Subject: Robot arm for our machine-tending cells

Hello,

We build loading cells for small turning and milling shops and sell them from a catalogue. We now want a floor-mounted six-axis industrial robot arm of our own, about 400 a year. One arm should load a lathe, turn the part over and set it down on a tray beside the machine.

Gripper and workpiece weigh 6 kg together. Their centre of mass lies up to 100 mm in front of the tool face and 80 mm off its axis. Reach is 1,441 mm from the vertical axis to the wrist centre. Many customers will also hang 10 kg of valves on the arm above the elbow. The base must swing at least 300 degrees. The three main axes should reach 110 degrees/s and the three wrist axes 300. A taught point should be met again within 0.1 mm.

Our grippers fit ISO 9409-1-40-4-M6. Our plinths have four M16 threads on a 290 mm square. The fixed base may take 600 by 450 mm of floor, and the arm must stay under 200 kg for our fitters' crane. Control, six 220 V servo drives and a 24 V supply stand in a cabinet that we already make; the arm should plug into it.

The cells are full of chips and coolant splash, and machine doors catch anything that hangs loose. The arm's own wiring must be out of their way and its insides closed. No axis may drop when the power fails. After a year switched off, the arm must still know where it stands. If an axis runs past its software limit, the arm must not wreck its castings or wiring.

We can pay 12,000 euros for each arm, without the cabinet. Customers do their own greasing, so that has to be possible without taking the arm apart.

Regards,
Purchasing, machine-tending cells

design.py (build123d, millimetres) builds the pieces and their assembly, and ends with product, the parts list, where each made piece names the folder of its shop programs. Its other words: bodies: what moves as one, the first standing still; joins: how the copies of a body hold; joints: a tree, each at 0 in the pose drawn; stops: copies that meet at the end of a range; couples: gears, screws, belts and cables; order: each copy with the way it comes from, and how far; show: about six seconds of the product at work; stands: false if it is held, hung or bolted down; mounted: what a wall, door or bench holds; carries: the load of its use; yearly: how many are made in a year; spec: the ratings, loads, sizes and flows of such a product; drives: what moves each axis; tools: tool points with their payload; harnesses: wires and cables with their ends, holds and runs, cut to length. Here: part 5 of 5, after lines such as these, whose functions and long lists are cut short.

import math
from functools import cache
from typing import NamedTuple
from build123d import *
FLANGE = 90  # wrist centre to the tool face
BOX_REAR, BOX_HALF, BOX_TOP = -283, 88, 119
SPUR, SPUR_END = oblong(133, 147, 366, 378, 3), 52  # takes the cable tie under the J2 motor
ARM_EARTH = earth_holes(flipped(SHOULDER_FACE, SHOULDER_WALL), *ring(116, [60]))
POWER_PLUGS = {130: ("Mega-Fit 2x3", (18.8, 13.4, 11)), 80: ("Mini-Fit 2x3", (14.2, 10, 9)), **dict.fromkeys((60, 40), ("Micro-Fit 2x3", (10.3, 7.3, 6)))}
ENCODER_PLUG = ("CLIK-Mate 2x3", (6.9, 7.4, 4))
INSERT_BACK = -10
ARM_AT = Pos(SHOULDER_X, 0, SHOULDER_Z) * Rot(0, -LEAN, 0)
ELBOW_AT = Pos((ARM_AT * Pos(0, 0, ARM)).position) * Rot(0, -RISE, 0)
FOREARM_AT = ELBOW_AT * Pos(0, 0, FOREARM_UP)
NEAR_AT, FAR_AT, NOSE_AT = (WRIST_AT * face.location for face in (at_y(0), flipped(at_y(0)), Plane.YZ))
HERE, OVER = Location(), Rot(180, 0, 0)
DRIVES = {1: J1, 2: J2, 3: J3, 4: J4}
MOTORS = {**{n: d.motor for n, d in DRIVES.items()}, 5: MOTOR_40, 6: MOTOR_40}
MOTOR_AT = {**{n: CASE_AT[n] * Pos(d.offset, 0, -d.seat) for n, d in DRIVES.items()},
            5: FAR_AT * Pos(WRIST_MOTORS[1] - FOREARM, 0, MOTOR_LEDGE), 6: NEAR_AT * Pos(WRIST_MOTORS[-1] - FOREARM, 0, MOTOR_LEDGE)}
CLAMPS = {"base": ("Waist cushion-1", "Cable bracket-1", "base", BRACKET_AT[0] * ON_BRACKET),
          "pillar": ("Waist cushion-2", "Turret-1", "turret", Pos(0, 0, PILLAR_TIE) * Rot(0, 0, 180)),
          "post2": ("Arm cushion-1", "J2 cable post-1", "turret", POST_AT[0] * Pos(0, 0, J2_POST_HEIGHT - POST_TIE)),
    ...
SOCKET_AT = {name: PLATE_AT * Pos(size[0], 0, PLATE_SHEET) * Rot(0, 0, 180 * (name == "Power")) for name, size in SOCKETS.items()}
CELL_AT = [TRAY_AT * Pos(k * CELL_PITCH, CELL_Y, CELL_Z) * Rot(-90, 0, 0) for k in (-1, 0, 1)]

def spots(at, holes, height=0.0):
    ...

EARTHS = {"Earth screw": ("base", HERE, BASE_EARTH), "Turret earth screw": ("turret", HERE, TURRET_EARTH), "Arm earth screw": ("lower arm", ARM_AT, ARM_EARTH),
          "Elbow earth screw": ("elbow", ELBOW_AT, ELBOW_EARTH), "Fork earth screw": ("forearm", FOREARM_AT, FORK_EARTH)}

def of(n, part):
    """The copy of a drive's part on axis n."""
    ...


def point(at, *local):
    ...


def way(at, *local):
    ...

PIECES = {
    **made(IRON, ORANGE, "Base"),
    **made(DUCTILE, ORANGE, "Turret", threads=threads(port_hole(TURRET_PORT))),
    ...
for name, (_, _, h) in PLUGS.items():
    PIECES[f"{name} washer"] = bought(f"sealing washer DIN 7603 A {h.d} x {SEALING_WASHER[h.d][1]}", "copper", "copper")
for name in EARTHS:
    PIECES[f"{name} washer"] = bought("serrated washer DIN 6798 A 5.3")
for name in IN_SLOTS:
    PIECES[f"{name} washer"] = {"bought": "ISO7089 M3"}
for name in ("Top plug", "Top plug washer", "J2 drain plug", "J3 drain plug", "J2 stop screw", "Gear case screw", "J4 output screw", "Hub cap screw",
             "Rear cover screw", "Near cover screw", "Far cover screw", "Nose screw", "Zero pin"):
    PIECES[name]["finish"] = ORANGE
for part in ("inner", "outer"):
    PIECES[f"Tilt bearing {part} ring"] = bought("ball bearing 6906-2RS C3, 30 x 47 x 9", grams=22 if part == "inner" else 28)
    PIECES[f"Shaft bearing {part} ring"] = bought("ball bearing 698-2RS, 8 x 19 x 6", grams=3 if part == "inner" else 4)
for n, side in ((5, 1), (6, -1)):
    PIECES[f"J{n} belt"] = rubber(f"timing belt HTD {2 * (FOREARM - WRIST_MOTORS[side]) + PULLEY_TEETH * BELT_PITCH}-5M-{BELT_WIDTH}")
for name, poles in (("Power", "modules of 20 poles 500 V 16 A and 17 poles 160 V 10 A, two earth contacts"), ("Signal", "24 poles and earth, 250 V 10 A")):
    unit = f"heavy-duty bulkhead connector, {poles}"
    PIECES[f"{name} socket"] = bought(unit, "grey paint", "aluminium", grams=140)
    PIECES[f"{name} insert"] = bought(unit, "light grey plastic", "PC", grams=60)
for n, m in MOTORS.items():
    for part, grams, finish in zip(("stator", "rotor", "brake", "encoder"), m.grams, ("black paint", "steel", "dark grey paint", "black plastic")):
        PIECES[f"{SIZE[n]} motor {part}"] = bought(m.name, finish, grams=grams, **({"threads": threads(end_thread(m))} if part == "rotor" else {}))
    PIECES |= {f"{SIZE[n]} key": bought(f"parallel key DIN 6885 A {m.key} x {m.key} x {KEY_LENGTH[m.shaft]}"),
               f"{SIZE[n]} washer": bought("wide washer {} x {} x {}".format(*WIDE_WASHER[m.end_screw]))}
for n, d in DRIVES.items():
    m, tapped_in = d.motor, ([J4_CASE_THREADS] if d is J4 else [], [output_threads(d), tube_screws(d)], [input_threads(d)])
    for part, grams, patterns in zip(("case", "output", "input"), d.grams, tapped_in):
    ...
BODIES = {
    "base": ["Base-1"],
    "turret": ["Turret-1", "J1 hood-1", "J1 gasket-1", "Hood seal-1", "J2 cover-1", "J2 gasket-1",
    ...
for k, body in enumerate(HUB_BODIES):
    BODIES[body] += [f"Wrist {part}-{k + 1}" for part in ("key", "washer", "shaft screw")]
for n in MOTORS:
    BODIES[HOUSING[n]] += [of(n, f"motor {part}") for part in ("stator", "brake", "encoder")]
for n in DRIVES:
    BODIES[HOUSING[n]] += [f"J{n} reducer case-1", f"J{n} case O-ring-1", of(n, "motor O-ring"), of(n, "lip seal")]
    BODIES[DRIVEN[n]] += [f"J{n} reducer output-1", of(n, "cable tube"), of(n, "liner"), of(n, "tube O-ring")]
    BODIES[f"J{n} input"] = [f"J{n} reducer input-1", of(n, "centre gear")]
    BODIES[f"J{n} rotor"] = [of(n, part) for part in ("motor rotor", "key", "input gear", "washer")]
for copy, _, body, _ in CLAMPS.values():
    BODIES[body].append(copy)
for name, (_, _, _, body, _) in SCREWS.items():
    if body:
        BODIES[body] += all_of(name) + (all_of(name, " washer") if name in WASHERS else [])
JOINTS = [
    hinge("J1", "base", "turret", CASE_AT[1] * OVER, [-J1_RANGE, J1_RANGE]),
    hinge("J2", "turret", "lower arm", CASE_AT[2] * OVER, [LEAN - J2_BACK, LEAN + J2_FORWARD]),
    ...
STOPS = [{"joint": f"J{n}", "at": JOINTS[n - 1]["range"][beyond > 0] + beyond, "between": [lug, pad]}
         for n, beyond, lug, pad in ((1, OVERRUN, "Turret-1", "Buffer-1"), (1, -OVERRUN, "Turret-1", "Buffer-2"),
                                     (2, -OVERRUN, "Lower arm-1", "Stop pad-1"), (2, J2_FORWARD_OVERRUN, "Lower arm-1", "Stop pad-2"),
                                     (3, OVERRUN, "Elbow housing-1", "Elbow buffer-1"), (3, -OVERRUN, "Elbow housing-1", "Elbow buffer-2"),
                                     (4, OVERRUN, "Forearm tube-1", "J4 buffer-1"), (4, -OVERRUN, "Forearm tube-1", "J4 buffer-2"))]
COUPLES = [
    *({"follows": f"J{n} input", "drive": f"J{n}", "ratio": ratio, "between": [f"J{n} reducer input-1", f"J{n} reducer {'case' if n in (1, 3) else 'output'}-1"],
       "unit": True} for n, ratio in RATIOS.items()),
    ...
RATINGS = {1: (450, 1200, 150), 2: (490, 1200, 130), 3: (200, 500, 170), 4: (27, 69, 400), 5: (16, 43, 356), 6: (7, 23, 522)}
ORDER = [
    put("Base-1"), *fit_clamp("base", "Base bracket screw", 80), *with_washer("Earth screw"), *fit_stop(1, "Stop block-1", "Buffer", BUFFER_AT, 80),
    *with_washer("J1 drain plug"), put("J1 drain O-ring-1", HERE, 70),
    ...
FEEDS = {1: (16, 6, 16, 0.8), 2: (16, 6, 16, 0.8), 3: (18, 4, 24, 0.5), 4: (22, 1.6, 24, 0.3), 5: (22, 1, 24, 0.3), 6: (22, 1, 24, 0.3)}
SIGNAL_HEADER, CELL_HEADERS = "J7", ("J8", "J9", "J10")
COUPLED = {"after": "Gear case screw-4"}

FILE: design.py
def motor_end(n, k):
    m, at = MOTORS[n], MOTOR_AT[n]
    return {"on": of(n, "motor encoder"), "by": (ENCODER_PLUG if k else POWER_PLUGS[m.frame])[0], "at": point(at, *m.sockets[k]), "out": way(at, *m.out),
            "row": way(at, *(Vector(m.sockets[1]) - Vector(m.sockets[0])).normalized()), "keyed": "by length and label",
            **({"amps": 13} if (n, k) == (3, 0) else {})}  # J3's plug has the high-current contacts


def socket_end(name, amps):
    at = SOCKET_AT[name]
    return {"on": f"{name} socket-1", "drawn": f"{name} insert-1", "by": "heavy-duty", "amps": amps, "at": point(at, 0, 0, INSERT_BACK), "out": way(at, 0, 0, -1)}


def earth_end(name, out, k=0):
    """A ring under an earth screw; where the wire goes on, its barrel is the size for two."""
    _, at, holes = EARTHS[name]
    seat = spots(at, holes)[k]
    return {"on": f"{name}-{k + 1}", "by": "ring M5", "at": point(seat), "out": way(seat, *Vector(out).normalized()), "row": way(seat)}


def inline(by, body, at, place, out, row, mates):
    """One half of a plug pair between two harnesses."""
    return {"by": by, "body": body, "at": point(at, *place), "out": way(at, *out), "row": way(at, *row), "mates": mates}


# Each wrist motor has plug pairs of its own, small enough to pass the liners. Name: plug, y, z
WRIST_PLUGS = {f"{name}{n}": (by, y, z) for name, by, z in (("feed", "Micro-Fit 2x3", 146), ("signal", "Micro-Fit 2x4", 168)) for n, y in ((5, 16), (6, 34))}


def wrist_plugs(side, other):
    """The forearm's harness parts from the arm's behind the rear cover."""
    return {name: inline(by, "elbow", ELBOW_AT, (-46, y, z), (side, 0, 0), (0, 1, 0), f"{other}.{name}") | COUPLED | {"keyed": "by label"}
            for name, (by, y, z) in WRIST_PLUGS.items()}


def tie(copy, at, place, along):
    return {"tie": copy, "at": point(at, *place), "along": way(at, *along)}


def breakout(at, place, along):
    return {"at": point(at, *place), "along": way(at, *Vector(along).normalized())}


def led(at, *places):
    return [point(at, *place) for place in places]


def sleeved(*via):
    return {"via": list(via), "cover": "braid"}


def pins(end):
    return [f"{end}.{k}" for k in range(1, 7)]


def power_pins(n):
    """Poles 1 to 20 are the 16 A module, 21 to 37 the other, 38 and 39 the earth contacts."""
    return [f"power.{k}" for k in (3 * n - 2, 3 * n - 1, 3 * n, 18 + n, 23 + 2 * n, 24 + 2 * n)]


def motor_wires(n, starts, ends):
    size, amps, brake_size, brake_amps = FEEDS[n]
    cores = [(f"U{n}", size, "brown", amps), (f"V{n}", size, "black", amps), (f"W{n}", size, "grey", amps), ("PE", size, "green-yellow", 0),
             (f"BRAKE{n}", brake_size, "violet", brake_amps), (f"BRAKE{n}_RETURN", brake_size, "white", brake_amps)]
    return [[net, start, end, f"AWG{awg} PTFE flex 600 V {colour}", load] for (net, awg, colour, load), start, end in zip(cores, starts, ends)]


def screened(kind, d, cores, start, end):
    """A cable between two ends, each given with its first pin."""
    return {"kind": kind, "d": d, "from": start[0], "to": end[0],
            "cores": [[net, str(start[1] + k), str(end[1] + k), colour, load] for k, (net, colour, load) in enumerate(cores)]}


def data_pair(n):
    return [(f"D{n}P", "blue", 0.02), (f"D{n}N", "white", 0.02), ("SCREEN", "grey", 0)]


def encoder_cable(n, start, end):
    rails = [("+5V", "red", 0.1), ("GND", "black", 0.1), ("VBAT", "orange", 0.001)]
    return screened("6x0.08 PTFE screened twisted-pair robot cable", 2.8, rails + data_pair(n), start, end)


def earth_wires(*stops):
    return [["PE", a, b, "1.5 mm2 PTFE flex 600 V green-yellow"] for a, b in zip(stops, stops[1:])]


def clamps(*names):
    return {name: tie(CLAMPS[name][0], CLAMPS[name][3], (0, 0, 0), (0, 0, 1)) for name in names}


WRIST_AXES = (5, 6)
# Through each joint the wires lie loose and greased in the liner, without braid, so that each twists by itself.
# The ties go round the rubber cushions, and are closed with the joint at mid travel.
HARNESSES = [
    {"name": "Arm", **COUPLED,
     "ends": {"power": socket_end("Power", 16), "earth": earth_end("Earth screw", (-1, 0)), "bond1": earth_end("Turret earth screw", (-1, -1)),
              "bond2": earth_end("Arm earth screw", -Vector(ARM_EARTH.at[0])), "bond3": earth_end("Elbow earth screw", (-1, 0)),
              **{f"header{n}": {"board": "Battery board-1", "ref": f"J{n}", "keyed": "by label"} for n in MOTORS},
              **{f"{name}{n}": motor_end(n, k) for n in DRIVES for k, name in enumerate(("motor", "encoder"))}, **wrist_plugs(-1, "Forearm")},
     "holds": {**clamps("base", "pillar", "post2", "shoulder", "elbow", "post3"),
               "spur": tie("Turret-1", HERE, ((SPUR[0][0] + SPUR[1][0]) / 2, SPUR_END - 12, SPUR[2][1] + 6.5), (0, 1, 0)),
               "box": breakout(HERE, (-185, -5, 48), (1, 0, 0)),
               "shroud": breakout(HERE, (150, 105, 392), (0.4, 1, 0.6)),
               "barrel": breakout(ELBOW_AT, (-66, 45, 40), (-0.1, -1, 0.8)),
               "crown": breakout(ELBOW_AT, (-72, 0, 108), (0.2, 0, 1))},
     # The runs to the connector plate have a loop, so that it can be drawn off and unplugged.
     "runs": [["power", 190, "box"], ["earth", 60, "box"], *([f"header{n}", 175 if n % 2 else 165, "box"] for n in MOTORS), sleeved("box", 90, "base"),
              ["base", 381, *led(HERE, (-35, 0, 45), (0, 0, 85), (0, 0, 220)), "pillar"],
              ["pillar", 70, "motor1"], ["pillar", 72, "encoder1"],
              sleeved("pillar", 180, *led(HERE, (45, 0, 383), (110, 4, 384)), "spur", 68, "shroud"),
              ["shroud", 135, "motor2"], ["shroud", 110, "encoder2"], ["shroud", 125, "bond1"], sleeved("shroud", 135, *led(HERE, (160, 165, 438)), "post2"),
              ["post2", 315, *led(ARM_AT, (0, 10, 0), (0, -112, 0), (-3, -145, 15)), "shoulder"], ["shoulder", 150, *led(ARM_AT, (20, -155, 72)), "bond2"],
              sleeved("shoulder", 545, *led(ARM_AT, (0, -154, 105), (0, -132, 175), (0, -152, 490)), "elbow"),
              ["elbow", 238, *led(ELBOW_AT, (0, -112, 0), (0, -12, 0)), "post3"],
              sleeved("post3", 140, *led(ELBOW_AT, (-32, 100, 0)), "barrel"), ["barrel", 90, "motor3"], ["barrel", 85, "encoder3"], ["barrel", 85, "bond3"],
              sleeved("barrel", 90, "crown"), ["crown", 115, "motor4"], ["crown", 110, "encoder4"], *(["crown", 85, name] for name in WRIST_PLUGS)],
     "wires": [*earth_wires("power.38", "earth.1"), *earth_wires("power.39", "bond1.1", "bond2.1", "bond3.1"),
               *(wire for n in MOTORS for wire in motor_wires(n, power_pins(n), pins(f"feed{n}" if n in WRIST_AXES else f"motor{n}")))],
     "cables": [encoder_cable(n, (f"header{n}", 1), (f"signal{n}" if n in WRIST_AXES else f"encoder{n}", 1)) for n in MOTORS]},
    {"name": "Forearm", "after": "J6 plate screw-4",
     "ends": {**wrist_plugs(1, "Arm"), "bond3": earth_end("Elbow earth screw", (-1, -0.5), 1) | COUPLED, "bond4": earth_end("Fork earth screw", (1, 0)),
              **{f"{name}{n}": motor_end(n, k) for n in WRIST_AXES for k, name in enumerate(("motor", "encoder"))}},
     "holds": clamps("post4", "fork"),
     "runs": [*([name, 85, "post4"] for name in WRIST_PLUGS), ["bond3", 210, "post4"],
              ["post4", 391, "fork"],
              ["fork", 70, "motor5"], ["fork", 82, "encoder5"], ["fork", 95, "bond4"],
              ["fork", 120, *led(FOREARM_AT, (470, 20, 30)), "motor6"], ["fork", 125, *led(FOREARM_AT, (470, 32, 30)), "encoder6"]],
     "wires": [*earth_wires("bond3.1", "bond4.1"), *(wire for n in WRIST_AXES for wire in motor_wires(n, pins(f"feed{n}"), pins(f"motor{n}")))],
     "cables": [encoder_cable(n, (f"signal{n}", 1), (f"encoder{n}", 1)) for n in WRIST_AXES]},
    {"name": "Signal", "after": "Board screw-4",
     "ends": {"socket": socket_end("Signal", 10), "header": {"board": "Battery board-1", "ref": SIGNAL_HEADER}},
     "runs": [["socket", 95, "header"]],
     "wires": [["+5V_IN", "socket.1", "header.1", "AWG24 PTFE red", 0.6], ["GND", "socket.2", "header.2", "AWG24 PTFE black", 0.6]],
     "cables": [screened("3x0.14 PTFE screened twisted-pair cable", 2.5, data_pair(n), ("socket", 3 * n), ("header", 3 * n)) for n in MOTORS]},
]
# Each cell plugs into a lead of its own that comes up from the board, so the plugs lie in the open once the battery cover is off.
for k, (at, header) in enumerate(zip(CELL_AT, CELL_HEADERS), 1):
    place, keyed = (at.position.X, -33, BOX_TOP + 26), {"keyed": "any cell suits any lead"}
    HARNESSES += [
        {"name": f"Cell {k}", "after": f"Backup cell-{k}",
         "ends": {"cell": {"on": f"Backup cell-{k}", "by": "lead", "at": point(at), "out": way(at, 0, 0, -1)},
                  "plug": inline("JST SM 2", "base", HERE, place, (0, 0, 1), (0, 1, 0), f"Cell lead {k}.plug") | keyed},
         "runs": [["cell", 60, "plug"]],
         "wires": [[f"CELL{k}", "cell.1", "plug.1", "AWG26 red", 0.001], ["GND", "cell.2", "plug.2", "AWG26 black", 0.001]]},
        {"name": f"Cell lead {k}", "after": f"Backup cell-{k}",
         "ends": {"plug": inline("JST SM 2", "base", HERE, place, (0, 0, -1), (0, 1, 0), f"Cell {k}.plug") | keyed,
                  "header": {"board": "Battery board-1", "ref": header} | keyed},
         "runs": [["plug", 70, "header"]],
         "wires": [[f"CELL{k}", "plug.1", "header.1", "AWG26 red", 0.001], ["GND", "plug.2", "header.2", "AWG26 black", 0.001]]}]


product = {
    "name": "Six-axis industrial robot arm, 6 kg, 1441 mm reach",
    "yearly": 400,
    "pieces": PIECES,
    "bodies": BODIES,
    "joins": [["Root plug-1", "Fork housing-1", "snap"],
              *([of(n, "liner"), of(n, "cable tube"), "snap"] for n in DRIVES), *([copy, support, "glue"] for copy, support, *_ in CLAMPS.values()),
              ["Hood seal-1", "Turret-1", "glue"], *([f"Dowel-{k}", "Elbow housing-1", "press"] for k in (1, 2)),
              *([f"Standoff-{k}", "Connector plate-1", "press"] for k in (1, 2, 3, 4)), *([f"Backup cell-{k}", "Cell tray-1", "snap"] for k in (1, 2, 3)),
              *([of(n, "lip seal"), housing, "press"] for n, housing in zip(DRIVES, ("Turret-1", "Turret-1", "Elbow housing-1", "Gear case-1"))),
              *([f"{buffer}-{k}", stop, "glue"] for k in (1, 2)
                for buffer, stop in (("Buffer", "Stop block-1"), ("Elbow buffer", "Arm stop block-1"), ("J4 buffer", "Stop finger-1"))),
              ["Stop dowel-1", "Lower arm-1", "press"], ["Dowel-3", "Forearm tube-1", "press"], ["Zero pin-1", "Nose ring-1", "press"],
              ["Wrist lip seal-1", "Trunnion-1", "press"], ["Tilt bearing inner ring-1", "Trunnion-1", "press"]],
    "joints": JOINTS,
    "stops": STOPS,
    "couples": COUPLES,
    "drives": [{"joint": f"J{n}", "by": [of(n, "motor stator"), of(n, "motor rotor")], "rated": rated, "peak": peak,
                "speed": speed, "brake": True, **({"with": "J5"} if n == 6 else {})}
               for n, (rated, peak, speed) in RATINGS.items()],
    "tools": [{"on": "Tool flange-1", "at": point(NOSE_AT, 0, 0, FLANGE), "payload_kg": 6}],
    "carries": [{"on": ["Tool flange-1"], "newtons": 59}, {"on": ["Elbow housing-1"], "newtons": 98}],
    "harnesses": HARNESSES,
    "order": ORDER,
    "show": [{"move": {"J1": -45, "J2": 75, "J3": 10, "J5": 44}, "seconds": 1.5},
             {"move": {"J2": 45, "J3": -10, "J5": 94, "J6": 180}, "seconds": 1},
             {"move": {"J1": 130, "J4": 90, "J5": 45, "J6": -180}, "seconds": 1.6},
             {"move": {"J2": 85, "J3": -15, "J4": 0, "J5": 59}, "seconds": 1},
             {"move": {f"J{n}": 0 for n in MOTORS}, "seconds": 1.6}],
    "stands": False,
    "mounted": ["Base-1"],
    "spec": {"grams": 164000,
             "volts": 220,  # from the drives in the cabinet
             "mates": [["Tool flange-1", "PCD 40"]]},
}
